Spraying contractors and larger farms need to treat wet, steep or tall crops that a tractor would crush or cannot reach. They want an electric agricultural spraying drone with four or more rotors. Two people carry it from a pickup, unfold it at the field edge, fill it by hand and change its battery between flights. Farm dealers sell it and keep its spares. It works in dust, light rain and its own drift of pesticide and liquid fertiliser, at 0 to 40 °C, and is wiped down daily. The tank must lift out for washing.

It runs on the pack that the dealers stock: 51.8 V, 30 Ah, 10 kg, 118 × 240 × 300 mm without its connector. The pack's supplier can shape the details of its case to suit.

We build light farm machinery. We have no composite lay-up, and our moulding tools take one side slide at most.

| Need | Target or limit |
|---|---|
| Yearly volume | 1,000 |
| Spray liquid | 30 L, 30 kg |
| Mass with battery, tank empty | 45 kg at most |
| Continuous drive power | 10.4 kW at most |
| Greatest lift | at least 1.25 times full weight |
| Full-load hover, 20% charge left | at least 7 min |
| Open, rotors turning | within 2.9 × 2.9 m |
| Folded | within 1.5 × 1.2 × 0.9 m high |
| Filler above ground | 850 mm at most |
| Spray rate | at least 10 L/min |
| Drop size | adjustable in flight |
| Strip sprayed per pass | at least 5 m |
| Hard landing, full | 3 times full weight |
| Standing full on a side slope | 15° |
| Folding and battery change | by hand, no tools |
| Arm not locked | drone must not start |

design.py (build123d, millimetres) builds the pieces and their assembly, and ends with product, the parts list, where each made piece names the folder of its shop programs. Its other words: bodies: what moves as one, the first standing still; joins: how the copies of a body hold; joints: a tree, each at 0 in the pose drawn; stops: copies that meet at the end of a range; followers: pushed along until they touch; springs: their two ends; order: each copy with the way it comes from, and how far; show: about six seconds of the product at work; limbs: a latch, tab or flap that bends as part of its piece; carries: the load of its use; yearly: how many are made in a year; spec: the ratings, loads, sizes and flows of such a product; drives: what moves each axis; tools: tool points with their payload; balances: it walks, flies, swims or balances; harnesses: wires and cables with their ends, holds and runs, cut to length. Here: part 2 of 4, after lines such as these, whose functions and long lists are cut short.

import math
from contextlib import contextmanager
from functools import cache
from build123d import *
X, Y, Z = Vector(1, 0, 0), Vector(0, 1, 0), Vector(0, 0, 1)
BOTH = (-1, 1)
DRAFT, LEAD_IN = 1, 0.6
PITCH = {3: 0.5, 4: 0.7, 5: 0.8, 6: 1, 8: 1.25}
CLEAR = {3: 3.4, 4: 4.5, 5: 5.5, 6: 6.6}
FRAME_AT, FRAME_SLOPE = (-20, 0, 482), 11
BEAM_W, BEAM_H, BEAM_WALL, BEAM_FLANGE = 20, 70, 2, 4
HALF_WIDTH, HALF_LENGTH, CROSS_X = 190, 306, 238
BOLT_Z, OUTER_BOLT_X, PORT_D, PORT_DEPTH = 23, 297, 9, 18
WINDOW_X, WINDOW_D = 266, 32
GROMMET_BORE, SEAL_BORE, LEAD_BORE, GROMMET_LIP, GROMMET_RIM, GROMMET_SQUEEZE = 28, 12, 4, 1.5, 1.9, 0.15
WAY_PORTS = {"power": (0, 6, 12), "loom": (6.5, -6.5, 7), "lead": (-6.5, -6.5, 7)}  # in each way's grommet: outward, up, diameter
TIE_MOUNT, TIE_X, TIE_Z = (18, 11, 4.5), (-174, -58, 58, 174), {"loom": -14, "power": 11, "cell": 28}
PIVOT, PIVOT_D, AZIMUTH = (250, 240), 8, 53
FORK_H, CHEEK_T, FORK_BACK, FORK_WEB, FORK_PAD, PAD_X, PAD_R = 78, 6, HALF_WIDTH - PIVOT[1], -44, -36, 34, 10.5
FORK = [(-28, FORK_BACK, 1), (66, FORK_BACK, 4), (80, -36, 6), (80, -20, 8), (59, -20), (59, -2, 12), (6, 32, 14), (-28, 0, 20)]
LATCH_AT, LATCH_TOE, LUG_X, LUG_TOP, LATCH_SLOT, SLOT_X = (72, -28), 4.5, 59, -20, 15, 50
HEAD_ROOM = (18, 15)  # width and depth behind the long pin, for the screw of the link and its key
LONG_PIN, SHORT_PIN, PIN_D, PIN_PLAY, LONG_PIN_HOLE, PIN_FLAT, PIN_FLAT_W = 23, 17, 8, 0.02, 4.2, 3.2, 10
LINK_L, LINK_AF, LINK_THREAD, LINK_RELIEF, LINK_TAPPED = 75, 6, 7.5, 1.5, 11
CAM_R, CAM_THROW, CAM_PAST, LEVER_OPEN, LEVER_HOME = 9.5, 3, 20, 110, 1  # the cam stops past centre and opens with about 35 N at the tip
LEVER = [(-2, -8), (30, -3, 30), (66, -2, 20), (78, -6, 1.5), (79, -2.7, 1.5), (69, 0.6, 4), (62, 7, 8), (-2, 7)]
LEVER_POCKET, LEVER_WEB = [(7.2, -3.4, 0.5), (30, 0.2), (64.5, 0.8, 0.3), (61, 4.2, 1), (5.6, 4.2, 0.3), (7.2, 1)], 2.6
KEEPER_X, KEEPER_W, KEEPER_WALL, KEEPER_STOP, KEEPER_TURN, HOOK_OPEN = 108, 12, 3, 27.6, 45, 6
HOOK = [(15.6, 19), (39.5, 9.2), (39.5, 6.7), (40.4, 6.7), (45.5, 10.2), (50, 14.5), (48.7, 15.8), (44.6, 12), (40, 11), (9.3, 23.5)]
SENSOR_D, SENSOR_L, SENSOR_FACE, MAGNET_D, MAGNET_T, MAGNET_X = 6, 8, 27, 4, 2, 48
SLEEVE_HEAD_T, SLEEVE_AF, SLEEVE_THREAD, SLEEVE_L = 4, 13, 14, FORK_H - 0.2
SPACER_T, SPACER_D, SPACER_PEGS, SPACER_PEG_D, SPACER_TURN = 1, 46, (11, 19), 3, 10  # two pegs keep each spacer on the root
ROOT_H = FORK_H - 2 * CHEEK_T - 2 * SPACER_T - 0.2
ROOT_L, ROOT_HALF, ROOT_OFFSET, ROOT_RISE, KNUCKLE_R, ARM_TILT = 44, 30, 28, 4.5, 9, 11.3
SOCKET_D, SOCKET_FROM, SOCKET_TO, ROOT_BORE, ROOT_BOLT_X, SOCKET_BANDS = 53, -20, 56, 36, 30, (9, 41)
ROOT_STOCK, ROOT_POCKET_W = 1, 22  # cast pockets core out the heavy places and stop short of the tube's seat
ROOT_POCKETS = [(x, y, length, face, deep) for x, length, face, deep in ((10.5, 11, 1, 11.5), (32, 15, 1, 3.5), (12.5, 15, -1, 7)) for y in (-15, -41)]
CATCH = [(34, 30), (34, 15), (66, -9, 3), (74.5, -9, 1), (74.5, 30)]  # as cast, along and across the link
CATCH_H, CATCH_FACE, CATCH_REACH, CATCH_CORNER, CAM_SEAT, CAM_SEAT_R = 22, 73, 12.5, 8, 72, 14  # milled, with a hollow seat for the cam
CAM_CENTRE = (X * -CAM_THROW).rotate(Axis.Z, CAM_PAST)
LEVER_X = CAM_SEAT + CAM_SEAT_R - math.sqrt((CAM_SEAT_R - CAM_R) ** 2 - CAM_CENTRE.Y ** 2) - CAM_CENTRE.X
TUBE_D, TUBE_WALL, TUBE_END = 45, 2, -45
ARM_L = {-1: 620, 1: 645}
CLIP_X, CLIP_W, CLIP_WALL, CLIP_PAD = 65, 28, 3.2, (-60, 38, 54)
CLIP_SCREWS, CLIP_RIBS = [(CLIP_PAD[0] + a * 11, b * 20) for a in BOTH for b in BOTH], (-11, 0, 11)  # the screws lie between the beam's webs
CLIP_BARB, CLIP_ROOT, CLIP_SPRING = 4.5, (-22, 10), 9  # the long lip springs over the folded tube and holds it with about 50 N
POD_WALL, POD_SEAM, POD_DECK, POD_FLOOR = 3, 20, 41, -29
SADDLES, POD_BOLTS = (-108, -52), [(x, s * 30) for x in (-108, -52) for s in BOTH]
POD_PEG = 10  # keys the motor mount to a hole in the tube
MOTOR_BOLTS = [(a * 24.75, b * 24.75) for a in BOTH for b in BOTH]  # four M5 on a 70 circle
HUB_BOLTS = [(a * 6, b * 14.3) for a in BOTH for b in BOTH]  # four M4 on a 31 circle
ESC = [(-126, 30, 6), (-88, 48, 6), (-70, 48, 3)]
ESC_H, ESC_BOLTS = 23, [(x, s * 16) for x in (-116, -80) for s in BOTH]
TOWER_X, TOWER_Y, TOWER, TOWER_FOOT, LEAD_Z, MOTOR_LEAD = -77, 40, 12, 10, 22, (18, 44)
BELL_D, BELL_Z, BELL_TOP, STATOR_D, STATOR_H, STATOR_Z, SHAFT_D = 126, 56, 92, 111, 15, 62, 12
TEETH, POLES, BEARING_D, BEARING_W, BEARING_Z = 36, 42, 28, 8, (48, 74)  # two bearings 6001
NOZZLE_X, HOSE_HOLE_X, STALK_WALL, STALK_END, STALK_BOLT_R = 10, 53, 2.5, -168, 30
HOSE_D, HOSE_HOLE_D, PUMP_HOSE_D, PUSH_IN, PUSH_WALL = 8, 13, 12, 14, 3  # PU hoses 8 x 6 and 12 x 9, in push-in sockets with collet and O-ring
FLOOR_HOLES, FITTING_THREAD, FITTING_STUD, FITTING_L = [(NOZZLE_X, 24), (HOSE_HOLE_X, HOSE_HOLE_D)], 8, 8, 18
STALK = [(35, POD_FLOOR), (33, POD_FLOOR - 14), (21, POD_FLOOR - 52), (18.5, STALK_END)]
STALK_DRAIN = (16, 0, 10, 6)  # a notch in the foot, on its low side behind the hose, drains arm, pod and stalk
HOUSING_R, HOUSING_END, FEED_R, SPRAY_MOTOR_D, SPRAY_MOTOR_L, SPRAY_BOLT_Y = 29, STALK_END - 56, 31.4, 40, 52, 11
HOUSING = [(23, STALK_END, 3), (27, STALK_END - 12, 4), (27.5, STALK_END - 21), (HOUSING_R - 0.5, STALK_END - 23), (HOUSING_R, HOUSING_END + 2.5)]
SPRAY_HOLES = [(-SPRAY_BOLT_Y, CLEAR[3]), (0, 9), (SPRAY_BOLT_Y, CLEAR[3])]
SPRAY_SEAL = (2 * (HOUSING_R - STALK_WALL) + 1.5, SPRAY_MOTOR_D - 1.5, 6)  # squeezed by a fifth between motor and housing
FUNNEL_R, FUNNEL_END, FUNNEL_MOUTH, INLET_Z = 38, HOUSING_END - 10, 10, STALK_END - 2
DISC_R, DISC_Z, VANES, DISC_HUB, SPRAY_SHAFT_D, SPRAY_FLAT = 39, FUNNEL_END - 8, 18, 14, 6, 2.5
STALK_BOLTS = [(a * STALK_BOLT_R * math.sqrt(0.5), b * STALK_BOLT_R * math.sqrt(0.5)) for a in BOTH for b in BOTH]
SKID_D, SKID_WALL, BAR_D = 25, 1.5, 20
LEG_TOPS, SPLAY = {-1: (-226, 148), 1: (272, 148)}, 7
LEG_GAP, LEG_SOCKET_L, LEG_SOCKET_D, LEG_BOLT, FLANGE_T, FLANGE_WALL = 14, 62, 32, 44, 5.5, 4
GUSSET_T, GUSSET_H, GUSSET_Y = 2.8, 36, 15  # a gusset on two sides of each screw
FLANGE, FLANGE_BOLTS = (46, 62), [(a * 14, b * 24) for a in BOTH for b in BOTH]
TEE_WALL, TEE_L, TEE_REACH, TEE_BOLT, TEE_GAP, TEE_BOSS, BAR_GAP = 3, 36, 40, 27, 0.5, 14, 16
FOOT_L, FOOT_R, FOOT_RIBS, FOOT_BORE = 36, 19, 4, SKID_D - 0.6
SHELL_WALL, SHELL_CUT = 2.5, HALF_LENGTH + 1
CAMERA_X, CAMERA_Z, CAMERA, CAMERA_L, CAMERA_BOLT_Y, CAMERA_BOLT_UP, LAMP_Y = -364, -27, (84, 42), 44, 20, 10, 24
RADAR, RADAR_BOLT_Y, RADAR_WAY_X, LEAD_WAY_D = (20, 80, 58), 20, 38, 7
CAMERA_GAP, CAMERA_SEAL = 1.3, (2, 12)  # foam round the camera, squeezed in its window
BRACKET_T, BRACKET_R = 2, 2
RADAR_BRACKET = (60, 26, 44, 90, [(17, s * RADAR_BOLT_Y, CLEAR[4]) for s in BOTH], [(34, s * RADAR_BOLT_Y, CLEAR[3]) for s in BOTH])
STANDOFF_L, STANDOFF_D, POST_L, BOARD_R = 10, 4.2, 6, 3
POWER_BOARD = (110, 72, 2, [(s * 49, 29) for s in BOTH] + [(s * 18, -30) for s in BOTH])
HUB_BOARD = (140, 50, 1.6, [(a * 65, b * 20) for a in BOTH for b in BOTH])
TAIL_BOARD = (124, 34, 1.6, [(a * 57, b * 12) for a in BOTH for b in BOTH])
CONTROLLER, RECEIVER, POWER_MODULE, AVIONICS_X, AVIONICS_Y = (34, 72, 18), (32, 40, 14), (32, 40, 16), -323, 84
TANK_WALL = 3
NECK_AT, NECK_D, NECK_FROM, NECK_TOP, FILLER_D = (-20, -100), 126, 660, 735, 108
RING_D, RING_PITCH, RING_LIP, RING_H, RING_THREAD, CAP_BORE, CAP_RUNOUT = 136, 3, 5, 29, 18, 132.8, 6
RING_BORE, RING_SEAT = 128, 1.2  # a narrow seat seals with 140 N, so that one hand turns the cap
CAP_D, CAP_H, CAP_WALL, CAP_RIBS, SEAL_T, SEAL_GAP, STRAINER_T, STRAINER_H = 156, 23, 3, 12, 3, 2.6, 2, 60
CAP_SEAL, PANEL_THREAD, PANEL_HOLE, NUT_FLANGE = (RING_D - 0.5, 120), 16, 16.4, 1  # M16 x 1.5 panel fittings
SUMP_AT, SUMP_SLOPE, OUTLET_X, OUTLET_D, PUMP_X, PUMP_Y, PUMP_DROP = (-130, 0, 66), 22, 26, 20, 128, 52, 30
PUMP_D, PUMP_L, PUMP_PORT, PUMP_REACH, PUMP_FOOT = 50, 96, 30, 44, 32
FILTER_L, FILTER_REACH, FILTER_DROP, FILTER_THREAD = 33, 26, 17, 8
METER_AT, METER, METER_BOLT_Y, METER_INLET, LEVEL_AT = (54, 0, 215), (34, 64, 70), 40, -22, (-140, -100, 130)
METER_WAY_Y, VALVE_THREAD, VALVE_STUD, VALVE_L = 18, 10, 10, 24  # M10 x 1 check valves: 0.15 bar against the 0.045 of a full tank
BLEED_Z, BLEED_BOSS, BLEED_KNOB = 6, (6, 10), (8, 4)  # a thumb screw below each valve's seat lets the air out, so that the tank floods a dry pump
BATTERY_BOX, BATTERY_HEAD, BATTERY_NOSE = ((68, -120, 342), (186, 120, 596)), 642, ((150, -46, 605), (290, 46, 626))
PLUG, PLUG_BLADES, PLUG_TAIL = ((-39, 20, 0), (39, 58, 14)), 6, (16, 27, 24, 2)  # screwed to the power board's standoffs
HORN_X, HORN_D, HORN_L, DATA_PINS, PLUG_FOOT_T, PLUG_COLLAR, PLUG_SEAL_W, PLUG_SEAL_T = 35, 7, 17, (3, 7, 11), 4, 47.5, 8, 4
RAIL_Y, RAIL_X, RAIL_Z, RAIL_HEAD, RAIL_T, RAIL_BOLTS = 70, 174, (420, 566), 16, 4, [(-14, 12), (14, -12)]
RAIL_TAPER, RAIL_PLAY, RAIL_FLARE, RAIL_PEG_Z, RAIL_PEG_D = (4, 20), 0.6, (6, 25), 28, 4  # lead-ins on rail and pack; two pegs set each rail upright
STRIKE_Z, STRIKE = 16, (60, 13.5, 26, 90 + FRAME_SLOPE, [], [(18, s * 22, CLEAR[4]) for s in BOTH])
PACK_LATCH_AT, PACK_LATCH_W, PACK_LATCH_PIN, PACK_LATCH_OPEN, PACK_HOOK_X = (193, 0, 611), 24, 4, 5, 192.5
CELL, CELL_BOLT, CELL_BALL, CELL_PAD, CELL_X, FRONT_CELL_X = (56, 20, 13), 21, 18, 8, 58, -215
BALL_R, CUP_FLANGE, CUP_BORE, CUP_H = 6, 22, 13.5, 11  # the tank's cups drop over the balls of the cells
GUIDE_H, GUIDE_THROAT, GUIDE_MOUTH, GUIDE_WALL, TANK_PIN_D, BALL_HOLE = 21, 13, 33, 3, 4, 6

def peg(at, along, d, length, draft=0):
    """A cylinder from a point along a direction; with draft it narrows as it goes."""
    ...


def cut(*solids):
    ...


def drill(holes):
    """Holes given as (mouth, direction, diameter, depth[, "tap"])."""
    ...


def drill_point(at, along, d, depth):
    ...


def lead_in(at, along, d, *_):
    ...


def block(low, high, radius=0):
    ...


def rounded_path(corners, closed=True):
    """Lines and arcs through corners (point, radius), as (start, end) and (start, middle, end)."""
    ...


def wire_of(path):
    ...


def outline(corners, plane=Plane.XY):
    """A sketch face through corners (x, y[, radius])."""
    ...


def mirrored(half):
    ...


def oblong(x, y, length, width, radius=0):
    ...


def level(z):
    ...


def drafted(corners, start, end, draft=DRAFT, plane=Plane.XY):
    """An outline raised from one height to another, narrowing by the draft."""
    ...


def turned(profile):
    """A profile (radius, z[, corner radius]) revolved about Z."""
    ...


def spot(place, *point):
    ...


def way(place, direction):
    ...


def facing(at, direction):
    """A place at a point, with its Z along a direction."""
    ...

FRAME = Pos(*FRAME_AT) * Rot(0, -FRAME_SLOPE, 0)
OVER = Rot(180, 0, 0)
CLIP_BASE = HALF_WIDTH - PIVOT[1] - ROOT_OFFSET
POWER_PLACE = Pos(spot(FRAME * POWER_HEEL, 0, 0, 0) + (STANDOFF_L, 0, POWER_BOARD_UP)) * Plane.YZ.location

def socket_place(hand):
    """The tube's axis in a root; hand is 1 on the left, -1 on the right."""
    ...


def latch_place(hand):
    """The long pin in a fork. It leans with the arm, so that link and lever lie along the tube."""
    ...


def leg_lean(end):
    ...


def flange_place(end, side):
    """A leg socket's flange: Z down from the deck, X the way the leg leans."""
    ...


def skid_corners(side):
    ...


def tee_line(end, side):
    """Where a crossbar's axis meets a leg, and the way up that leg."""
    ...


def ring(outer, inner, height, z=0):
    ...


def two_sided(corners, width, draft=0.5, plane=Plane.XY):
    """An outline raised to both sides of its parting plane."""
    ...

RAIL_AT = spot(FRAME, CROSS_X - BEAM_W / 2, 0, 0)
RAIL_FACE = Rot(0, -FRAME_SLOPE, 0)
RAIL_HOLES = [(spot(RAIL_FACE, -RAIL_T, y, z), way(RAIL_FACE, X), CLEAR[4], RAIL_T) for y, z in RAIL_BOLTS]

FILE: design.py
def make_battery_rail(drilled=True):
    x, low, high = RAIL_X - RAIL_AT.X, RAIL_Z[0] - RAIL_AT.Z, RAIL_Z[1] - RAIL_AT.Z

    def on_beam(corners):
        return [(p.X, p.Z) for p in (spot(RAIL_FACE, c[0], 0, c[1]) for c in corners)]

    with BuildPart() as rail:
        two_sided(on_beam(oblong(-RAIL_T / 2, 0, RAIL_T, BEAM_H - 4)), 42, plane=Plane.XZ)
        two_sided(oblong(x + RAIL_T / 2, (low + high) / 2, RAIL_T, high - low, 1), RAIL_HEAD, plane=Plane.XZ)
        extrude(outline([(x + 2, low + 4), *on_beam([(-2, -31), (-2, 31)]), (x + 2, high - 3)], Plane.XZ), RAIL_T / 2, both=True)
        (narrow, taper), half = RAIL_TAPER, RAIL_HEAD / 2
        for s in BOTH:
            extrude(outline([(s * half, high - taper), (s * half, high), (s * (half - narrow), high)], Plane.YZ.offset(x)), RAIL_T, both=True, mode=Mode.SUBTRACT)
            add(RAIL_FACE * peg((-1, 0, s * RAIL_PEG_Z), X, RAIL_PEG_D - 0.1, BEAM_WALL + 1))
        if drilled:
            drill(RAIL_HOLES)
    return rail.part


CLIP_DRILLS = [((CLIP_BASE + CLIP_WALL, y, z), -X, CLEAR[4], CLIP_WALL) for y, z in CLIP_SCREWS]
CLIP_RIB = [(CLIP_BASE + 2, -76), (-30, -27), (CLIP_BASE + 2, -50)]


def make_arm_clip(drilled=True):
    r, lip, wall = TUBE_D / 2, TUBE_D / 2 - CLIP_BARB, CLIP_WALL
    foot = CLIP_BASE + wall / 2
    with BuildPart() as clip:
        inside = [(15, -r - 3.5), (5.5, -r), (-r, -r, r - 1), (-r, r, r - 1), (7, r), (13.8, lip), (22, lip + 5.5)]
        outside = [(20.4, lip + 8), (13.8, lip + 3.8), (8, r + wall), (-r - wall, r + wall, r + wall - 1), (-r - wall, -r - wall, r + wall - 1), (5, -r - wall), (14, -r - 6)]
        two_sided(inside + outside, CLIP_W, DRAFT)
        middle, height, width = CLIP_PAD
        pad = mirrored([(middle - height / 2, width / 2, 5), (middle + height / 2, width / 2, 5), (-22, CLIP_W / 2)])
        for s in BOTH:
            add(drafted(oblong(foot, -51, wall, 54, 1), 0, s * width / 2, 0.5) & Solid.extrude(outline(pad, Plane.YZ), X * 2 * CLIP_BASE))
        fan = Solid.extrude(outline(CLIP_RIB, level(-CLIP_W)), Z * 2 * CLIP_W)
        add([drafted(oblong(foot, z, 140, 2.8), 24, 78, 0.6, Plane.XZ) & fan for z in CLIP_RIBS])
        two_sided([(foot, -51), (-14.5, -19.5), (-16.5, -17.3), (foot, -47.8)], CLIP_W - 2)
        two_sided([(foot, -27), (-23.6, 5), (-22.2, 9), (foot, -23.7)], CLIP_W - 2)
        extrude(outline([(foot, -49), (-15.5, -18.5), (-22, -10), (-24, 0), (-23, 7), (foot, -25.5)]), 1.2, both=True)
        if drilled:
            drill(CLIP_DRILLS)
    return clip.part


# ---- Arm hinge and latch
FORK_HOLES = {"bolts": [(CROSS_X - PIVOT[0], s * BOLT_Z, CLEAR[5]) for s in BOTH], "taps": [(OUTER_BOLT_X - PIVOT[0], s * BOLT_Z, 5) for s in BOTH],
              "window": [(WINDOW_X - PIVOT[0], 0, WINDOW_D)]}


def latch_eye(hand):
    pin, length = latch_place(hand), LONG_PIN + 3
    return spot(pin, 0, 0, length / 2), way(pin, -Z), PIN_D, length


def hinge_fork(hand):
    gap = FORK_H - 2 * CHEEK_T
    with BuildPart() as fork:
        extrude(outline(FORK), FORK_H / 2, both=True)
        cut(block((-50, FORK_PAD, -gap / 2), (LUG_X, 50, gap / 2)))
        cut(*[block((LUG_X, -60, s * LONG_PIN / 2), (100, 50, s * FORK_H)) for s in BOTH])
        extrude(outline(oblong(PAD_X - 50, 0, 100, gap, PAD_R), Plane.XZ.offset(-FORK_PAD)), FORK_PAD - FORK_WEB, mode=Mode.SUBTRACT)
        extrude(outline(oblong(SLOT_X + 25, 0, 50, LATCH_SLOT, 4), Plane.XZ), -FORK_BACK, mode=Mode.SUBTRACT)
        extrude(outline(oblong(SLOT_X + 25, 0, 50, HEAD_ROOM[0], 4), Plane.XZ.offset(-FORK_BACK)), -HEAD_ROOM[1], mode=Mode.SUBTRACT)
        drill([((0, 0, -FORK_H / 2), Z, PIVOT_D, FORK_H), latch_eye(hand)])
        cut(*[lead_in(Z * (s * FORK_H / 2), Z * -s, PIVOT_D) for s in BOTH])
        drill([((x, FORK_BACK, z), Y, d, FORK_PAD - FORK_BACK) for holes in FORK_HOLES.values() for x, z, d in holes])
    return fork.part


def make_hinge_fork_left():
    return hinge_fork(1)


def make_hinge_fork_right():
    return hinge_fork(-1)


def heel(y):
    """A corner of the root's heel, which lies on the fork's pad."""
    return (FORK_PAD - y * math.cos(math.radians(AZIMUTH))) / math.sin(math.radians(AZIMUTH)), y


SPACERS = [Rot(0, 0, SPACER_TURN) * turn * Pos(0, 0, ROOT_H / 2) for turn in (Location(), OVER)]
PEG_HOLES = [(spot(place, x, 0, 0), way(place, -Z), SPACER_PEG_D, 3.5) for place in SPACERS for x in SPACER_PEGS]


def root_holes(hand):
    socket = socket_place(hand)
    return [(spot(socket, SOCKET_TO, 0, 0), way(socket, -X), TUBE_D + 0.2, SOCKET_TO - SOCKET_FROM + 0.8),
            (spot(socket, ROOT_BOLT_X, 0, SOCKET_D / 2), way(socket, -Z), CLEAR[4], SOCKET_D),
            (Z * (hand * ROOT_H / 2), Z * -hand, PIVOT_D, ROOT_H)]


def catch_place(hand):
    """The shut link, in a root's axes."""
    return Rot(0, 0, -AZIMUTH) * latch_place(hand)


def catch_slot(hand):
    """The gap between a root's two catch lugs."""
    return socket_place(hand) * drafted(oblong(33, 0, 60, LINK_AF + 3.2), 82, SOCKET_D / 2 + 1.5, DRAFT, Plane.XZ)


def root_core():
    """The cable way and the tube's seat as cast, along the socket's X."""
    seat, end = TUBE_D / 2 - 1.5, SOCKET_TO + 15
    return Rot(0, 90, 0) * turned([(0, -68), (ROOT_BORE / 2, -68), (ROOT_BORE / 2, SOCKET_FROM + 1.5), (seat, SOCKET_FROM + 1.5), (seat, SOCKET_TO),
                                   (SOCKET_D / 2 + 0.5, SOCKET_TO), (SOCKET_D / 2 + 0.5, end), (0, end)])


def make_arm_root_left(machined=True):
    socket, side, top = socket_place(1), -ROOT_OFFSET - ROOT_HALF, ROOT_H / 2 + ROOT_STOCK
    catch = Plane(catch_place(1))
    with BuildPart() as root:
        r = SOCKET_D / 2
        bands = [(r + up, x + dx) for x in SOCKET_BANDS for up, dx in ((0, -6), (1.2, -1.5), (1.2, 1.5), (0, 6))]
        add(socket * Rot(0, 90, 0) * turned([(0, -8), (r, -8), *bands, (r, SOCKET_TO), (0, SOCKET_TO)]))
        two_sided([(-KNUCKLE_R, KNUCKLE_R + 1, 8), (20, KNUCKLE_R + 1, 6), (ROOT_L, ROOT_HALF - ROOT_OFFSET, 3), (ROOT_L, side, 3), heel(side), heel(side + 9), (0, -44), (0, -14),
                   (-KNUCKLE_R, -6, 8)], 2 * top, DRAFT)
        cut(*[drafted(oblong(x, y, length, ROOT_POCKET_W, 3), face * top, face * (top - deep), 3) for x, y, length, face, deep in ROOT_POCKETS])
        lugs = outline(CATCH, catch)
        tips = Face(lugs.outer_wire().offset_2d(-0.3, kind=Kind.INTERSECTION))
        loft([tips.translate(Z * -CATCH_H / 2), lugs, tips.translate(Z * CATCH_H / 2)], ruled=True)
        cut(catch_slot(1))
        cut(socket * root_core())
        if machined:
            cut(*[block((-20, -70, s * ROOT_H / 2), (ROOT_L + 1, 20, s * (top + 1))) for s in BOTH])
            face = [(CATCH_FACE, -20), (CATCH_FACE, CATCH_REACH, CATCH_CORNER), (LEVER_X, CATCH_REACH), (LEVER_X, -20)]
            extrude(outline(face, catch), CATCH_H, both=True, mode=Mode.SUBTRACT)
            cut(catch.location * peg((CAM_SEAT + CAM_SEAT_R, 0, -CATCH_H), Z, 2 * CAM_SEAT_R, 2 * CATCH_H))
            seat, *_, pivot = root_holes(1)
            drill(root_holes(1) + PEG_HOLES)
            cut(*[drill_point(*hole) for hole in (seat, *PEG_HOLES)], lead_in(*seat), lead_in(*pivot))
    return root.part


def make_arm_root_right(machined=True):
    with BuildPart() as root:
        mirror(make_arm_root_left(machined), Plane.XY)
    return root.part


def make_hinge_spacer():
    """Its bevelled rim leads the root into the fork."""
    bore, r = PIVOT_D / 2 + 0.15, SPACER_D / 2
    with BuildPart() as spacer:
        add(turned([(bore, 0), (r, 0), (r, SPACER_T / 2), (r - 1, SPACER_T), (bore, SPACER_T)]))
        add([peg((x, 0, 0), -Z, SPACER_PEG_D + 0.08, 2.5) for x in SPACER_PEGS])
    return spacer.part


def make_pivot_sleeve():
    r, length = PIVOT_D / 2 - PIN_PLAY, SLEEVE_L
    with BuildPart() as sleeve:
        add(turned([(0, -length), (r - 0.3, -length), (r, 0.3 - length), (r, 0), (0, 0)]))
        with BuildSketch():
            RegularPolygon(SLEEVE_AF / 2, 6, major_radius=False)
        extrude(amount=SLEEVE_HEAD_T)
        drill([((0, 0, -length), Z, 6, SLEEVE_THREAD), ((0, 0, -length), Z, 5, SLEEVE_THREAD + 3)])
    return sleeve.part


def latch_pin(length, hole):
    with BuildPart() as pin:
        Cylinder(PIN_D / 2 - PIN_PLAY, length)
        chamfer(pin.edges().filter_by(GeomType.CIRCLE).sort_by(Axis.Z)[-1], 0.5)
        drill([((PIN_D / 2, 0, 0), -X, hole, PIN_D)])
    return pin.part


def make_long_pin():
    with BuildPart() as pin:
        add(latch_pin(LONG_PIN, LONG_PIN_HOLE))
        cut(block((-PIN_D, -PIN_D, -PIN_FLAT_W / 2), (-PIN_FLAT, PIN_D, PIN_FLAT_W / 2)))
    return pin.part


def make_short_pin():
    return latch_pin(SHORT_PIN, 4)


def make_latch_link():
    with BuildPart() as link:
        with BuildSketch():
            RegularPolygon(LINK_AF / 2, 6, major_radius=False)
        extrude(amount=LINK_L)
        end = LINK_L + LINK_THREAD
        add(turned([(0, LINK_L), (1.5, LINK_L), (1.5, LINK_L + LINK_RELIEF), (2, LINK_L + LINK_RELIEF), (2, end - 0.5), (1.5, end), (0, end)]))
        drill([((0, 0, 0), Z, 4, LINK_TAPPED), ((0, 0, 0), Z, 3.3, LINK_TAPPED + 2)])
    return link.part


def lever_slot():
    """The link's room in the lever; its floor stops the open lever."""
    floor = Plane((0, 0, 0), Z, (-Y).rotate(Axis.Z, LEVER_OPEN - 180)).offset(-LINK_AF / 2 - 0.02)
    return drafted(oblong(0, 0, 30, LINK_AF + 3.4), -50, 20, 0.7, Plane.YZ).split(floor)


MAGNET_SEAT = ((MAGNET_X, LEVER[-1][1], 0), -Y, MAGNET_D + 0.1, MAGNET_T)


def make_latch_lever(drilled=True):
    with BuildPart() as lever:
        two_sided(LEVER, SHORT_PIN)
        add([peg(CAM_CENTRE, Z * s, 2 * CAM_R, SHORT_PIN / 2, 0.5) for s in BOTH])
        cut(*[drafted(LEVER_POCKET, s * SHORT_PIN / 2, s * LEVER_WEB / 2, 0.5) for s in BOTH])
        cut(lever_slot())
        Cylinder(PIN_D / 2 + 0.05, SHORT_PIN, mode=Mode.SUBTRACT)
        if drilled:
            cut(peg(*MAGNET_SEAT), drill_point(*MAGNET_SEAT))
    return lever.part


KEEPER_FACE = Rot(0, 0, -KEEPER_TURN)
SENSOR_HOLE = (spot(KEEPER_FACE, SENSOR_FACE, 0, 0), way(KEEPER_FACE, -X), SENSOR_D + 0.1, SENSOR_L)


def make_latch_keeper(drilled=True):
    """Z runs along the tube; X points to the root of the sprung hook."""
    bore, face = TUBE_D / 2 + 0.1, Plane(KEEPER_FACE)
    with BuildPart() as keeper:
        add([peg((0, 0, 0), Z * s, 2 * (bore + KEEPER_WALL), KEEPER_W / 2, 0.6) for s in BOTH])
        two_sided(HOOK, KEEPER_W, 0.6, face)
        for s in BOTH:
            two_sided(oblong(KEEPER_STOP - 2, s * 6, 4, 2.4), KEEPER_W, 0.6, face)
        cut(*[peg((0, 0, 0), Z * s, 2 * bore, KEEPER_W / 2, -0.6) for s in BOTH])
        if drilled:
            drill([SENSOR_HOLE])
    return keeper.part


# ---- Landing gear
def skid(side):
    path = wire_of(rounded_path(skid_corners(side), closed=False))
    with BuildPart() as tube:
        with BuildSketch(Plane(path @ 0, z_dir=path % 0)):
            Circle(SKID_D / 2)
            Circle(SKID_D / 2 - SKID_WALL, mode=Mode.SUBTRACT)
        sweep(path=path)
        drill(skid_holes(side))
    return tube.part


def leg_place(end, side):
    return flange_place(end, side) * Rot(0, leg_lean(end), 0)


def skid_holes(side):
    return [(spot(place, 0, SKID_D / 2, LEG_BOLT), way(place, -Y), CLEAR[4], SKID_D) for place in (leg_place(end, side) for end in BOTH)]


def make_skid_left():
    return skid(-1)


def make_skid_right():
    return skid(1)


LEG_SOCKET_HOLES = [((0, 0, LEG_SOCKET_L), -Z, SKID_D + 0.2, LEG_SOCKET_L - LEG_GAP), ((0, LEG_SOCKET_D / 2 + 0.5, LEG_BOLT), -Y, CLEAR[4], LEG_SOCKET_D + 1)]


def flange_back(end):
    return Plane(Rot(0, -leg_lean(end), 0))


def flange_holes(end):
    lean = flange_back(end).location
    return [(spot(lean, x, y, 0), way(lean, Z), CLEAR[4], FLANGE_T) for x, y in FLANGE_BOLTS]


def leg_socket(end, drilled):
    """Z runs down the leg; the flange leans."""
    back, r = flange_back(end), LEG_SOCKET_D / 2
    with BuildPart() as socket:
        add(drafted(oblong(-2, 0, *FLANGE, 8), -20, 30))
        split(bisect_by=back.offset(FLANGE_WALL), keep=Keep.BOTTOM)
        add([back.location * peg((x, y, FLANGE_WALL), Z, 10.5, FLANGE_T - FLANGE_WALL, 35) for x, y in FLANGE_BOLTS])
        length, width = FLANGE[0] / 2 - 1.5, FLANGE[1] / 2 - 1.5
        rise = math.tan(math.radians(leg_lean(end)))
        along = [(x, x * rise + z) for x, z in ((-2 - length, FLANGE_T), (-2 - length, 1), (length - 2, 1), (length - 2, FLANGE_T))] + [(4, GUSSET_H), (-4, GUSSET_H)]
        across = [(s * y, z) for s in BOTH for y, z in [(width, 1), (width, FLANGE_T), (r - 1, GUSSET_H)][::s]]
        for plan, side, plane in [(oblong(-2, 0, GUSSET_T, 80), across, Plane.YZ)] + [(oblong(0, s * GUSSET_Y, 80, GUSSET_T), along, Plane.XZ) for s in BOTH]:
            add(drafted(plan, -10, GUSSET_H, 0.5) & Solid.extrude(outline(side, plane.offset(-40)), plane.z_dir * 80))
        add(turned([(0, -20), (r + 0.012 * (LEG_BOLT + 20), -20), (r - 0.012 * (LEG_SOCKET_L - LEG_BOLT), LEG_SOCKET_L), (0, LEG_SOCKET_L)]))
        split(bisect_by=back)
        cut(peg((0, 0, LEG_GAP - 3.5), -Z, SKID_D + 1.5, 30, -DRAFT), peg((0, 0, LEG_SOCKET_L), -Z, SKID_D - 0.1, LEG_SOCKET_L - LEG_GAP, 0.5))
        drill([((0, 0, 0), Z, SKID_D - 5, LEG_GAP)])
        if drilled:
            drill(LEG_SOCKET_HOLES + flange_holes(end))
            cut(drill_point(*LEG_SOCKET_HOLES[0]), lead_in(*LEG_SOCKET_HOLES[0]))
    return socket.part


def make_front_leg_socket(drilled=True):
    return leg_socket(-1, drilled)


def make_rear_leg_socket(drilled=True):
    return leg_socket(1, drilled)


def bar_half(end):
    return round(tee_line(end, 1)[0].Y - BAR_GAP)


def bar_holes(end):
    return [((s * (tee_line(end, 1)[0].Y - TEE_BOLT), 0, BAR_D / 2), -Z, CLEAR[4], BAR_D) for s in BOTH]


def crossbar(end):
    with BuildPart() as bar:
        with BuildSketch(Plane.YZ):
            Circle(BAR_D / 2)
            Circle(BAR_D / 2 - SKID_WALL, mode=Mode.SUBTRACT)
        extrude(amount=bar_half(end), both=True)
        drill(bar_holes(end))
    return bar.part


def make_front_crossbar():
    return crossbar(-1)


def make_rear_crossbar():
    return crossbar(1)


def tee_bores(hand, reach=TEE_REACH + 1):
    up = (Y * hand).rotate(Axis.Z, -hand * SPLAY)
    return [peg(up * -reach, up, SKID_D, 2 * reach), peg((0, 0, 0), X, BAR_D, reach)]


def tee_half(hand):
    """X runs along the crossbar; the leg leans by the splay."""
    lean = Rot(0, 0, -hand * SPLAY)
    with BuildPart() as half:
        add(lean * (peg((0, -TEE_L, 0), Y, SKID_D + 2 * TEE_WALL, 2 * TEE_L) & drafted(oblong(0, 0, 60, TEE_L), TEE_GAP, 30)))
        add(peg((0, 0, 0), X, BAR_D + 2 * TEE_WALL, 60) & drafted(oblong(0, 0, 2 * TEE_REACH, 60), TEE_GAP, 30))
        add(peg((TEE_BOLT, 0, 8), Z, 11, TEE_BOSS - 8, 3))
        cut(*tee_bores(hand), peg((TEE_BOLT, 0, 0), Z, CLEAR[4], TEE_BOSS))
    return half.part


def make_tee_half_left():
    return tee_half(-1)


def make_tee_half_right():
    return tee_half(1)


def make_skid_foot():
    step, r = FOOT_L / FOOT_RIBS, FOOT_BORE / 2
    ribs = [c for k in range(FOOT_RIBS) for z in [(k + 0.5) * step - FOOT_L / 2] for c in ((r + 3, z - 3), (FOOT_R, z - 2.5, 1), (FOOT_R, z + 2.5, 1), (r + 3, z + 3))]
    with BuildPart() as foot:
        add(turned([(r, -FOOT_L / 2), (r + 3, -FOOT_L / 2), *ribs, (r + 3, FOOT_L / 2), (r, FOOT_L / 2)]))
    return foot.part


# ---- Tank fittings
def make_tank_cup():
    """Zero is the face that is welded to the tank."""
    floor, r = CELL_PAD - BALL_R, CUP_BORE / 2
    with BuildPart() as cup:
        add(turned([(0, 0), (CUP_FLANGE / 2, 0), (CUP_FLANGE / 2, 2), (r + 3, 2), (r + 2.8, CUP_H), (r + 1.4, CUP_H), (r + 0.1, CUP_H - 1.3), (r, floor), (0, floor)]))
    return cup.part


GUIDE_HOLE = ((CUP_FLANGE / 2, 0, CELL_PAD), -X, TANK_PIN_D + 0.1, CUP_FLANGE)


def make_tank_guide(drilled=True):
    """Zero is the face that is welded to the tank."""
    floor, r, mouth = CELL_PAD - BALL_R, CUP_BORE / 2, GUIDE_MOUTH / 2
    with BuildPart() as guide:
        add(turned([(0, 0), (r + GUIDE_WALL - 0.1, 0), (r + GUIDE_WALL + 0.1, GUIDE_THROAT - 1), (mouth + 2, GUIDE_H - 1.6), (mouth + 2.1, GUIDE_H), (mouth, GUIDE_H),
                    (r + 0.15, GUIDE_THROAT), (r, floor), (0, floor)]))
        if drilled:
            drill([GUIDE_HOLE])
    return guide.part


def make_neck_ring(machined=True):
    """The filler's thread; its inner flange is spin-welded on to the flat top of the tank's neck. Zero is the seat for the cap's seal."""
    inner, outer, stock = RING_BORE / 2, RING_D / 2, 0 if machined else 0.1
    slope, skimmed = math.tan(math.radians(0.55)), RING_THREAD + 3
    with BuildPart() as neck:
        add(turned([(inner, -RING_LIP), (FILLER_D / 2, -RING_LIP), (FILLER_D / 2, -STRAINER_T), (inner - 0.5, -STRAINER_T), (inner, 0), (inner + RING_SEAT, 0),
                    (inner + 1.9, -STRAINER_T), (inner + 2, -RING_LIP), (outer + stock, -RING_LIP),
                    *[(outer, -skimmed), (outer + 0.1 + slope * (skimmed - RING_LIP), -skimmed)] * machined,
                    (outer + 0.1 + slope * (RING_H - RING_LIP), -RING_H), (inner + slope * RING_H, -RING_H)]))
    return neck.part


def make_tank_cap(machined=True):
    """Zero is the face that presses the seal, whose rim lies in a groove behind the thread."""
    corners = [(p.X, p.Y, 14) for p in ((X * (CAP_D / 2 + 1)).rotate(Axis.Z, 360 * k / CAP_RIBS) for k in range(CAP_RIBS))]
    inside = 1 - CAP_WALL / (CAP_D / 2)
    with BuildPart() as cap:
        add(drafted(corners, CAP_WALL - CAP_H, CAP_WALL, 2))
        fillet(cap.edges().group_by(Axis.Z)[-1], 2.5)
        cut(drafted([(x * inside, y * inside, r - CAP_WALL) for x, y, r in corners], CAP_WALL - CAP_H, 0, 2))
        add(turned([(CAP_BORE / 2 - 0.1, 1), (RING_D / 2 + 2.1, 1), (RING_D / 2 + 1.9, 4 - CAP_H), (CAP_BORE / 2 + 0.09, 4 - CAP_H)]))
        drill([((0, 0, 0), Z, PANEL_HOLE, CAP_WALL)] + [((0, 0, -CAP_RUNOUT), -Z, RING_D, CAP_H), ((0, 0, 0), -Z, RING_D, SEAL_T)] * machined)
    return cap.part


def make_cap_seal():
    return ring(*CAP_SEAL, SEAL_T)


def make_strainer():
    top, low, t = FILLER_D / 2 - 0.5, FILLER_D / 2 - 7, STRAINER_T
    with BuildPart() as basket:
        add(turned([(0, -STRAINER_H), (low, -STRAINER_H, 4), (top, 0), (NECK_D / 2 - 5, 0), (NECK_D / 2 - 5, t), (top - t + 0.3, t), (low - t + 0.3, t - STRAINER_H, 2), (0, t - STRAINER_H)]))
        with BuildSketch(level(-STRAINER_H)):
            with GridLocations(5, 31, 12, 2):
                Rectangle(1.5, 27)
        extrude(amount=t, mode=Mode.SUBTRACT)
    return basket.part


# ---- Centrifugal nozzle
def stalk_body(inset=0):
    (top_r, top), *middle, (end_r, end) = STALK
    return turned([(0, top + inset), (top_r - inset, top + inset), *[(r - inset, z, 30) for r, z in middle], (end_r - inset, end + inset), (0, end + inset)])


def make_nozzle_stalk():
    with BuildPart() as stalk:
        add(stalk_body())
        cut(stalk_body(STALK_WALL))
        for x, y in STALK_BOLTS:
            add(peg((x, y, POD_FLOOR), -Z, 6.2, 50, -0.5) & stalk_body(STALK_WALL / 2))
            cut(peg((x, y, POD_FLOOR), -Z, 2.4, 15, 0.5))
        drill([((0, y, STALK_END), Z, d, STALK_WALL) for y, d in SPRAY_HOLES])
        cut(drafted(oblong(*STALK_DRAIN, 1.5), STALK_END, STALK_END + STALK_WALL, 3))
    return stalk.part


def housing_room(inset):
    return turned([(0, STALK_END - inset), (23 - inset, STALK_END - inset), (27 - inset, STALK_END - 13), (27.5 - inset, STALK_END - 22),
                   (HOUSING_R - 0.3 - inset, STALK_END - 25), (HOUSING_R - inset, HOUSING_END - 1), (0, HOUSING_END - 1)])


def feed_channel():
    return peg((FEED_R, 0, HOUSING_END - 1), Z, 6, INLET_Z - HOUSING_END + 1, 0.5)


INLET = ((FEED_R, 0, INLET_Z), -Z, FITTING_THREAD, FITTING_STUD + 2)


def make_nozzle_housing(drilled=True):
    with BuildPart() as housing:
        add(turned([(0, STALK_END), *HOUSING, (FUNNEL_R, HOUSING_END + STALK_WALL), (FUNNEL_R, HOUSING_END), (0, HOUSING_END)]))
        add(peg((FEED_R, 0, HOUSING_END), Z, 13, INLET_Z - HOUSING_END, 0.5))
        cut(housing_room(STALK_WALL), feed_channel())
        drill([((0, y, STALK_END), -Z, d, STALK_WALL) for y, d in SPRAY_HOLES])
        if drilled:
            core = (*INLET[:2], FITTING_THREAD - PITCH[FITTING_THREAD], INLET[3] + 4)
            cut(peg(*INLET), peg(*core), drill_point(*core))
    return housing.part


def make_nozzle_funnel():
    with BuildPart() as funnel:
        add(turned([(FUNNEL_R, HOUSING_END), (FUNNEL_R - 0.3, HOUSING_END - 5.5, 1.5), (FUNNEL_MOUTH, FUNNEL_END), (FUNNEL_MOUTH, FUNNEL_END + 2),
                    (FUNNEL_R - 2.5, HOUSING_END - 3.8), (FUNNEL_R - 2.3, HOUSING_END)]))
    return funnel.part


def flatted(d, flat, low, high):
    return peg((0, 0, low), Z, d, high - low) & block((-d, -d, low - 1), (flat, d, high + 1))


def make_spray_disc():
    with BuildPart() as disc:
        add(turned([(0, 0), (DISC_R, 0), (DISC_R, 1.2), (DISC_R - 4, 2.5), (6, 2.5), (5.6, DISC_HUB), (0, DISC_HUB)]))
        with BuildSketch(level(2)):
            with PolarLocations(24, VANES):
                Rectangle(20, 1.4)
        extrude(amount=3.3)
        seat = peg((0, 0, 3), Z, SPRAY_SHAFT_D + 0.04, DISC_HUB, -0.6) & drafted(oblong(SPRAY_FLAT - 4.85, 0, 10, 10), DISC_HUB, 2, 0.6)
        cut(seat, peg((0, 0, 0), Z, CLEAR[3], 3))
    return disc.part


# ---- Boards
def board(length, width, thickness, holes):
    with BuildPart() as card:
        extrude(outline(oblong(0, 0, length, width, BOARD_R)), thickness)
        drill([((x, y, 0), Z, 3.2, thickness) for x, y in holes])
    return card.part


def make_power_board():
    x, y, *slot = PLUG_TAIL
    with BuildPart() as card:
        add(board(*POWER_BOARD))
        with BuildSketch(), Locations((-x, y), (x, y)):
            SlotOverall(*slot)
        extrude(amount=POWER_BOARD[2], mode=Mode.SUBTRACT)
    return card.part


def make_hub_board():
    return board(*HUB_BOARD)


def make_tail_board():
    return board(*TAIL_BOARD)

# ---- Bought: rotor motor and its controller
def make_motor_base():
    seat, low, high = BEARING_D / 2, BEARING_Z[0] + BEARING_W, BEARING_Z[1]
    with BuildPart() as base:
        add(turned([(seat, POD_DECK), (67, POD_DECK), (67, 44), (BELL_D / 2, BELL_Z - 1), (60, BELL_Z - 1), (62, 44), (41, 44), (41, 52), (29, 52), (29, 44), (18, 44),
                    (18, high + BEARING_W), (seat, high + BEARING_W), (seat, high), (seat - 1.5, high), (seat - 1.5, low), (seat, low)]))
        extrude(outline(oblong(*MOTOR_LEAD, TOWER, TOWER, 2), level(TOWER_FOOT)), POD_DECK - TOWER_FOOT)
        drill([((x, y, POD_DECK), Z, 5, 9) for x, y in MOTOR_BOLTS] + [((0, s * 66.5, 44), Z, 8, 12) for s in BOTH])
        add([peg((0, s * 64.8, 44), Z, 4, 2) for s in BOTH])  # the skirt's screws
    return base.part


def make_motor_stator():
    with BuildPart() as stator:
        with BuildSketch(level(STATOR_Z)):
            Circle(42)
            Circle(37, mode=Mode.SUBTRACT)
            with PolarLocations(STATOR_D / 2 - 7.5, TEETH):
                Rectangle(15, 3.4)
            with PolarLocations(29, 6):
                Rectangle(20, 3)
            Circle(21)
            Circle(18, mode=Mode.SUBTRACT)
        extrude(amount=STATOR_H)
    return stator.part


def make_motor_winding():
    with BuildPart() as winding:
        with Locations((0, 0, STATOR_Z + STATOR_H / 2)), PolarLocations(48.5, TEETH):
            Box(11, 7, STATOR_H + 5)
            Box(11, 3.4, STATOR_H, mode=Mode.SUBTRACT)
        add(ring(94, 88, 2, STATOR_Z - 4))
    return winding.part


def make_motor_bell():
    r, top = BELL_D / 2, BELL_TOP - 4
    with BuildPart() as bell:
        add(turned([(SHAFT_D / 2, BEARING_Z[1] + BEARING_W), (8, BEARING_Z[1] + BEARING_W), (8, top - 5), (22, top - 5), (24, top - 3), (r - 4, top - 3), (r - 4, BELL_Z),
                    (r, BELL_Z), (r, top, 2.5), (23, top), (22, BELL_TOP), (SHAFT_D / 2, BELL_TOP)]))
        with Locations((0, 0, top - 5.5)), PolarLocations(r - 2, 12):
            Box(8, 20, 3, mode=Mode.SUBTRACT)
        drill([((x, y, BELL_TOP), -Z, 4, 8) for x, y in HUB_BOLTS])
    return bell.part


def make_motor_magnets():
    with BuildPart() as magnets:
        with BuildSketch(level(STATOR_Z)):
            Circle(BELL_D / 2 - 4)
            Circle(STATOR_D / 2 + 0.6, mode=Mode.SUBTRACT)
            with PolarLocations(STATOR_D / 2, POLES):
                Rectangle(6, 1.5, mode=Mode.SUBTRACT)
        extrude(amount=STATOR_H)
    return magnets.part


def make_motor_shaft():
    r, groove = SHAFT_D / 2, BEARING_Z[0]
    with BuildPart() as shaft:
        add(turned([(0, groove - 3), (r - 0.02, groove - 3), (r - 0.02, groove - 1), (r - 0.5, groove - 1), (r - 0.5, groove), (r - 0.02, groove), (r - 0.02, BELL_TOP + 5), (0, BELL_TOP + 5)]))
    return shaft.part


def make_motor_bearing():
    return ring(BEARING_D, SHAFT_D, BEARING_W)


def make_motor_circlip():
    return ring(17, SHAFT_D - 1, 1, BEARING_Z[0] - 1)


def make_speed_controller():
    with BuildPart() as case:
        extrude(outline(mirrored(ESC), level(POD_DECK)), ESC_H)
        cut(*[block((-104, s * 36, POD_DECK + z), (-60, s * 60, POD_DECK + z + 2.5)) for s in BOTH for z in (5, 11, 17)])
        cut(*[block((-106, y - 1.5, POD_DECK + ESC_H - 7), (-60, y + 1.5, POD_DECK + ESC_H)) for y in range(-30, 31, 6)])
        cut(block((-130, -40, POD_DECK + 9), (-112, 40, POD_DECK + ESC_H)))
        for s in BOTH:
            extrude(outline(oblong(TOWER_X, s * TOWER_Y, TOWER, TOWER, 2), level(TOWER_FOOT)), POD_DECK - TOWER_FOOT)
        drill([((x, y, POD_DECK), Z, 3, 7) for x, y in ESC_BOLTS])
    return case.part


def make_controller_lamp():
    return unit_box(14, 56, 13, 4, (-119, 0, POD_DECK + 9))


# ---- Bought: other units
def unit_box(length, width, height, radius=3, at=(0, 0, 0)):
    with BuildPart() as case:
        extrude(outline(oblong(at[0], at[1], length, width, radius), level(at[2])), height)
        chamfer(case.edges().group_by(Axis.Z)[-1], radius / 2)
    return case.part


def arm_tube(end):
    with BuildPart() as tube:
        with BuildSketch(Plane.YZ.offset(SOCKET_FROM)):
            Circle(TUBE_D / 2)
            Circle(TUBE_D / 2 - TUBE_WALL, mode=Mode.SUBTRACT)
        extrude(amount=ARM_L[end] + TUBE_END - SOCKET_FROM)
        drill([((ROOT_BOLT_X, 0, -TUBE_D), Z, CLEAR[4], 2 * TUBE_D), ((KEEPER_X, 0, 0), -Y, SENSOR_D + 0.1, TUBE_D)])
        pods = [TUBES[name].inverse() * PODS[name] for name, arm in ARMS.items() if arm[1] == end]
        drill([(spot(pod, SADDLES[0], 0, 0), way(pod, Z), POD_PEG + 0.2, TUBE_D) for pod in pods])  # for the peg of a left or a right pod
    return tube.part


def make_front_arm_tube():
    return arm_tube(-1)


def make_rear_arm_tube():
    return arm_tube(1)


SPRAY_TOP = STALK_END - STALK_WALL


def make_spray_motor():
    with BuildPart() as motor:
        add(peg((0, 0, SPRAY_TOP), -Z, SPRAY_MOTOR_D, SPRAY_MOTOR_L))
        drill([((0, s * SPRAY_BOLT_Y, SPRAY_TOP), -Z, 3, 7) for s in BOTH] + [((0, 0, SPRAY_TOP - 10), -Z, SPRAY_SHAFT_D + 0.06, SPRAY_MOTOR_L)])
        cut(peg((0, 0, SPRAY_TOP - 16), -Z, 17, 26))
    return motor.part


def make_spray_rotor():
    with BuildPart() as rotor:
        add(peg((0, 0, DISC_Z + DISC_HUB), Z, SPRAY_SHAFT_D, SPRAY_TOP - 11 - DISC_Z - DISC_HUB))
        add([flatted(SPRAY_SHAFT_D, SPRAY_FLAT, DISC_Z + 3, DISC_Z + DISC_HUB), peg((0, 0, SPRAY_TOP - 16.05), -Z, 16, 25.9)])
        drill([((0, 0, DISC_Z + 3), Z, 3, 8)])
    return rotor.part


def make_spray_seal():
    return ring(*SPRAY_SEAL)


def push_in(mouth, inward, d):
    """A push-in socket for a hose."""
    add(peg(mouth, inward, d + 2 * PUSH_WALL, PUSH_IN + 1))
    drill([(mouth, inward, d + 0.2, PUSH_IN)])


def make_pump():
    """Its foot lies on z = 0; the head is toward +Y."""
    with BuildPart() as pump:
        extrude(outline(oblong(0, 0, 2 * PUMP_FOOT + 14, 24, 6), level(-NUT_FLANGE)), -3)
        add([block((-12, -12, -3), (12, 12, -14)), peg((0, -PUMP_L / 2, -PUMP_DROP), Y, PUMP_D - 6, PUMP_L), peg((0, PUMP_L / 2 - 3, -PUMP_DROP), -Y, PUMP_D, 30)])
        add(peg((-PUMP_REACH, PUMP_PORT, -PUMP_DROP), X, PUMP_HOSE_D + 2, 2 * PUMP_REACH))
        for s in BOTH:
            push_in((s * PUMP_REACH, PUMP_PORT, -PUMP_DROP), X * -s, PUMP_HOSE_D)
        drill([((s * PUMP_FOOT, 0, 0), -Z, CLEAR[4], 5) for s in BOTH])
        cut(peg((0, PUMP_PORT - 8, -PUMP_DROP), Y, 38, 16), peg((0, -40, -PUMP_DROP), Y, 6.06, 70), peg((-PUMP_REACH, PUMP_PORT, -PUMP_DROP), X, 8, 2 * PUMP_REACH))
    return pump.part


def make_pump_impeller():
    with BuildPart() as impeller:
        with BuildSketch(Plane((0, PUMP_PORT, -PUMP_DROP), z_dir=Y)):
            Circle(8)
            with PolarLocations(12, 6):
                Rectangle(13, 2)
        extrude(amount=7.9, both=True)
        add(peg((0, -39, -PUMP_DROP), Y, 6, 65))
    return impeller.part


def make_outlet_filter():
    with BuildPart() as fitting:
        add([peg((0, 0, 0), Z, OUTLET_D, TANK_WALL), peg((0, 0, 0), -Z, 38, 6), peg((0, 0, 0), -Z, 30, FILTER_L)])
        for s in BOTH:
            push_in((0, s * FILTER_REACH, -FILTER_DROP), Y * -s, PUMP_HOSE_D)
        drill([((0, 0, TANK_WALL), -Z, 15, FILTER_L), ((0, -FILTER_REACH, -FILTER_DROP), Y, 8, 2 * FILTER_REACH), ((0, 0, -FILTER_L), Z, OUTLET_D, FILTER_THREAD + 1)])
    return fitting.part


def make_filter_cap():
    """It unscrews with its mesh, to clean the filter and drain the tank."""
    with BuildPart() as cap:
        add([peg((0, 0, 0), -Z, OUTLET_D, FILTER_THREAD), peg((0, 0, 0), Z, 30, 3), block((-14, -2.5, 2), (14, 2.5, 9), 1)])
    return cap.part


def make_flowmeter():
    depth, width, height = METER
    with BuildPart() as meter:
        extrude(outline(oblong(0, 0, 2 * METER_BOLT_Y + 14, 20, 6), Plane.YZ.offset(NUT_FLANGE)), 3)
        extrude(outline(oblong(0, 0, width, height, 8), Plane.YZ.offset(NUT_FLANGE)), depth)
        for s in BOTH:
            y = s * METER_WAY_Y
            push_in((depth + PUSH_IN, y, METER_INLET), -X, PUMP_HOSE_D)
            drill([((depth, y, METER_INLET), -X, 8, 22), ((depth / 2, y, METER_INLET), Z, 6, height), ((depth / 2, y, height / 2), -Z, VALVE_THREAD, VALVE_STUD + 2),
                   ((0, s * METER_BOLT_Y, 0), X, CLEAR[4], 5)])
    return meter.part


def stud_fitting(thread, stud, length):
    with BuildPart() as fitting:
        add([peg((0, 0, 0), -Z, thread, stud), hex_socket(length - PUSH_IN, thread + 4, length - PUSH_IN)])
        push_in((0, 0, length), -Z, HOSE_D)
        drill([((0, 0, length), -Z, 5, length + stud)])
    return fitting.part


def make_check_valve():
    """Its bleed screw is shut."""
    with BuildPart() as valve:
        add([peg((0, 0, BLEED_Z), X, *BLEED_BOSS), peg((BLEED_BOSS[1], 0, BLEED_Z), X, *BLEED_KNOB)])
        cut(peg((0, 0, 0), Z, VALVE_THREAD, VALVE_L))
        add(stud_fitting(VALVE_THREAD, VALVE_STUD, VALVE_L))
    return valve.part


def make_hose_fitting():
    return stud_fitting(FITTING_THREAD, FITTING_STUD, FITTING_L)


def make_level_sensor():
    with BuildPart() as sensor:
        add(turned([(0, 0), (12, 0), (12, 10, 3), (0, 10)]))
    return sensor.part


def make_tank_nut():
    with BuildPart() as nut:
        add(turned([(2, NUT_FLANGE), (9, NUT_FLANGE), (9, 0), (4, 0), (4, -10), (0, -10), (0, -8), (2, -8)]))
    return nut.part


def make_breather():
    with BuildPart() as vent:
        add(turned([(0, 1), (4, 1), (4, -10), (PANEL_THREAD / 2, -10), (PANEL_THREAD / 2, 0), (11, 0), (11, 3, 2), (0, 3)]))
    return vent.part


STRIKE_PLACE = Pos(spot(FRAME, CROSS_X - BEAM_W / 2, 0, STRIKE_Z)) * Rot(0, 180, 0)
PLUG_PLACE = POWER_PLACE * Pos(0, 0, POWER_BOARD[2])


def plug_guides(play=0):
    """The horns and data pins on top of the plug."""
    (_, top, height), r, length = PLUG[1], HORN_D / 2 + play, HORN_L + play
    horn = turned([(0, 0), (r, 0), (r, length - 4), (r - 2, length), (0, length)])
    return [facing((s * HORN_X, top, height / 2), Y) * horn for s in BOTH] + [peg((0, top, z), Y, 1.2, 8 + play) for z in DATA_PINS]


def make_battery():
    (x0, y0, z0), (x1, y1, z1) = BATTERY_BOX
    middle, plug, (flare, mouth) = (x0 + x1) / 2, spot(PLUG_PLACE, 0, PLUG[1][1], PLUG[1][2] / 2), RAIL_FLARE
    with BuildPart() as pack:
        extrude(outline(oblong(middle, 0, x1 - x0, y1 - y0, 10), level(z0)), z1 - z0)
        chamfer(pack.edges().group_by(Axis.Z)[0], 5)
        cut(*[block((middle + a * 36 - 2, s * (y1 - 2), z0 + 12), (middle + a * 36 + 2, s * y1, z1 - 30)) for a in BOTH for s in BOTH])
        add([unit_box(x1 - x0 - 8, y1 - y0 - 16, 18, 10, (middle, 0, z1)), block(*BATTERY_NOSE, 5)])
        add(unit_box(72, 170, BATTERY_HEAD - z1, 8, (middle + 18, 0, z1)))
        cut(block((x0, -60, z1 + 19), (middle + 20, 60, BATTERY_HEAD - 10)), *[block((middle - 10, s * 80, z1 + 22), (middle + 46, s * 90, BATTERY_HEAD - 10)) for s in BOTH])
        cut(*[block(plug + (-8, s * 1.2, 0), plug + (8, s * 30.8, 14)) for s in BOTH], *[PLUG_PLACE * guide for guide in plug_guides(0.3)])
        for y in (-RAIL_Y, RAIL_Y):
            for x, length, width in ((RAIL_X + RAIL_T / 2, RAIL_T, RAIL_HEAD), (x1, 2 * (x1 - RAIL_X) - RAIL_T, RAIL_T)):
                slot, funnel = [oblong(x, y, length + 2 * play, width + 2 * play) for play in (RAIL_PLAY, flare)]
                extrude(outline(slot, level(z0)), RAIL_Z[1] - z0, mode=Mode.SUBTRACT)
                loft([outline(funnel, level(z0)), outline(slot, level(z0 + mouth))], mode=Mode.SUBTRACT)
        low = STRIKE_PLACE.position.Z - 24
        room = [(126, 616), (126, 629), (152, 629), (158, 620), (199, 620), (199, low), (172, low), (172, 607), (145, 607)]
        extrude(outline(room, Plane.XZ), PACK_LATCH_W / 2 + 0.2, both=True, mode=Mode.SUBTRACT)
        add(peg(Vector(PACK_LATCH_AT) - Y * PACK_LATCH_W, Y, PACK_LATCH_PIN, 2 * PACK_LATCH_W))
    return pack.part


def make_battery_latch():
    hook, back = STRIKE_PLACE.position.Z - BRACKET_T - 0.7, BATTERY_BOX[1][0] - 0.5
    with BuildPart() as rocker:
        extrude(outline([(128, 618), (128, 622, 1), (147, 622), (153, 615), (197, 615, 3), (197, 606, 3), (back, 600), (back, hook), (PACK_HOOK_X, hook), (PACK_HOOK_X, hook - 3),
                         (back, hook - 18), (back - 5, hook - 18), (back - 5, 609, 4), (150, 609), (144, 618)], Plane.XZ), PACK_LATCH_W / 2, both=True)
        drill([(Vector(PACK_LATCH_AT) - Y * PACK_LATCH_W, Y, PACK_LATCH_PIN + 0.1, 2 * PACK_LATCH_W)])
    return rocker.part


def make_battery_plug():
    (half, _, height), feet = PLUG[1], POWER_BOARD[3][:2]
    with BuildPart() as plug:
        add([block(*PLUG), block((-half - PLUG_SEAL_W, PLUG_COLLAR - 2.5, -PLUG_SEAL_W), (half + PLUG_SEAL_W, PLUG_COLLAR, height + PLUG_SEAL_W)), *plug_guides()])
        extrude(outline(oblong(0, feet[1][1], 2 * feet[1][0] + 9, 10, 3)), PLUG_FOOT_T)
        drill([((u, v, 0), Z, CLEAR[3], PLUG_FOOT_T) for u, v in feet])
        cut(*[Pos(s * PLUG_TAIL[0], 0, 0) * make_plug_pole() for s in BOTH])
    return plug.part


def make_plug_pole():
    (_, y, length, width), (_, top, height) = PLUG_TAIL, PLUG[1]
    with BuildPart() as pole:
        add([block((-13.5, y - 1, height / 2 - 2), (13.5, top - 1, height / 2 + 2)), block((1 - length / 2, y - 0.4 * width, -POWER_BOARD[2] - 1), (length / 2 - 1, y + 0.4 * width, height / 2))])
        with Locations((0, top + 4, height / 2)), GridLocations(5, 0, PLUG_BLADES, 1):
            Box(1.5, 16, 10)
    return pole.part


def make_battery_contact():
    _, top, height = PLUG[1]
    with BuildPart() as contact:
        add(block((-14.5, top + 1, 1), (14.5, top + 14, height - 1)))
        cut(make_plug_pole())
    return contact.part


def make_weighing_cell():
    with BuildPart() as cell:
        add(unit_box(*CELL, 2))
        add(peg((0, 0, CELL[2]), Z, 7, CELL_BALL))
        with Locations((0, 0, CELL[2] + CELL_BALL)):
            Sphere(BALL_R)
        drill([((s * CELL_BOLT, 0, z), Z, d, CELL[2]) for s in BOTH for z, d in ((0, CLEAR[4]), (5, 8.5))] + [((s * 8, -CELL[1], CELL[2] / 2), Y, 8, 2 * CELL[1]) for s in BOTH])
        cut(Pos(0, 0, CELL[2] + CELL_BALL) * Rot(0, FRAME_SLOPE, 0) * peg((-2 * BALL_R, 0, 0), X, BALL_HOLE, 4 * BALL_R))
    return cell.part


def make_tank_pin():
    grip = CUP_BORE + 2 * GUIDE_WALL + 0.5
    with BuildPart() as pin:
        add(turned([(0, 14), (2, 14), (2, 12), (5, 12, 1), (5, 9), (3.2, 7), (3.2, 0), (TANK_PIN_D / 2, 0), (TANK_PIN_D / 2, -grip - 4, 0.8), (0, -grip - 4)]))
        with Locations((0, 0, -grip - 1)), GridLocations(TANK_PIN_D - 1, 0, 2, 1):
            Sphere(1)
    return pin.part


def make_lock_sensor():
    with BuildPart() as sensor:
        add(peg((0, 0, 0), -Z, SENSOR_D, SENSOR_L))
    return sensor.part


def make_magnet():
    with BuildPart() as magnet:
        add(peg((0, 0, 0), Z, MAGNET_D, MAGNET_T))
    return magnet.part


def grommet(hole, bore, length):
    """A rubber sleeve with a lip, squeezed into its hole."""
    r, rim = (hole + GROMMET_SQUEEZE * (hole - bore)) / 2, hole / 2 + GROMMET_RIM
    with BuildPart() as sleeve:
        add(turned([(bore / 2, GROMMET_LIP, 1), (rim, GROMMET_LIP), (rim, 0), (r, 0), (r, -length), (bore / 2, -length, 1)]))
    return sleeve.part


def make_grommet():
    """The lips of its three ports close on the leads; they are drawn open"""
    with BuildPart() as transit:
        add(grommet(WINDOW_D, GROMMET_BORE, BEAM_W))
        add(peg((0, 0, 0), -Z, WINDOW_D, 3))
        drill([((y, z, 0), -Z, d, 3) for y, z, d in WAY_PORTS.values()])
    return transit.part


def make_cable_seal():
    return grommet(WINDOW_D, SEAL_BORE, BEAM_W)


def make_hose_grommet():
    return grommet(HOSE_HOLE_D, HOSE_D, POD_WALL)


def make_lead_grommet():
    return grommet(LEAD_WAY_D, LEAD_BORE, SHELL_WALL)


def make_tie_mount():
    with BuildPart() as mount:
        add(unit_box(*TIE_MOUNT, 2))
        cut(block((-2.5, -TIE_MOUNT[1], 1), (2.5, TIE_MOUNT[1], 3)))
    return mount.part


def make_camera():
    """It looks along its Z."""
    with BuildPart() as camera:
        with BuildSketch():
            SlotOverall(*CAMERA)
        extrude(amount=CAMERA_L)
        fillet(camera.edges().group_by(Axis.Z)[-1], 5)
        add(peg((0, 0, CAMERA_L), Z, 18, 4))
        drill([((s * CAMERA_BOLT_Y, CAMERA_BOLT_UP, 0), Z, 3, 8) for s in BOTH] + [((0, 0, CAMERA_L + 4), -Z, 12, 2)])
    return camera.part


def make_camera_seal():
    thick, width = CAMERA_SEAL
    with BuildPart() as band:
        with BuildSketch(level(CAMERA_L - 4)):
            SlotOverall(*(size + 2 * thick for size in CAMERA))
            SlotOverall(*CAMERA, mode=Mode.SUBTRACT)
        extrude(amount=-width)
    return band.part


def make_camera_lamp():
    with BuildPart() as lens:
        add(turned([(0, 0), (9, 0), (9, 4, 3.5), (0, 4)]))
    return lens.part


def make_radar():
    """Its back lies on z = 0; X points down."""
    with BuildPart() as radar:
        add(unit_box(RADAR[2], RADAR[1], RADAR[0], 8, (RADAR[2] / 2 + 3, 0, 0)))
        drill([((x, y, 0), Z, 3, 8) for x, y, _ in RADAR_BRACKET[5]])
    return radar.part


def make_antenna():
    with BuildPart() as antenna:
        add(Rot(0, FRAME_SLOPE, 0) * turned([(0, -6), (23, -6), (22, 12, 3), (18, 13), (16.5, 48, 4), (0, 48)]))
        split(bisect_by=Plane.XY)
        add(peg((0, 0, 0), -Z, PANEL_THREAD, 10))
    return antenna.part


def make_flight_controller():
    return unit_box(*CONTROLLER)


def make_receiver():
    return unit_box(*RECEIVER)
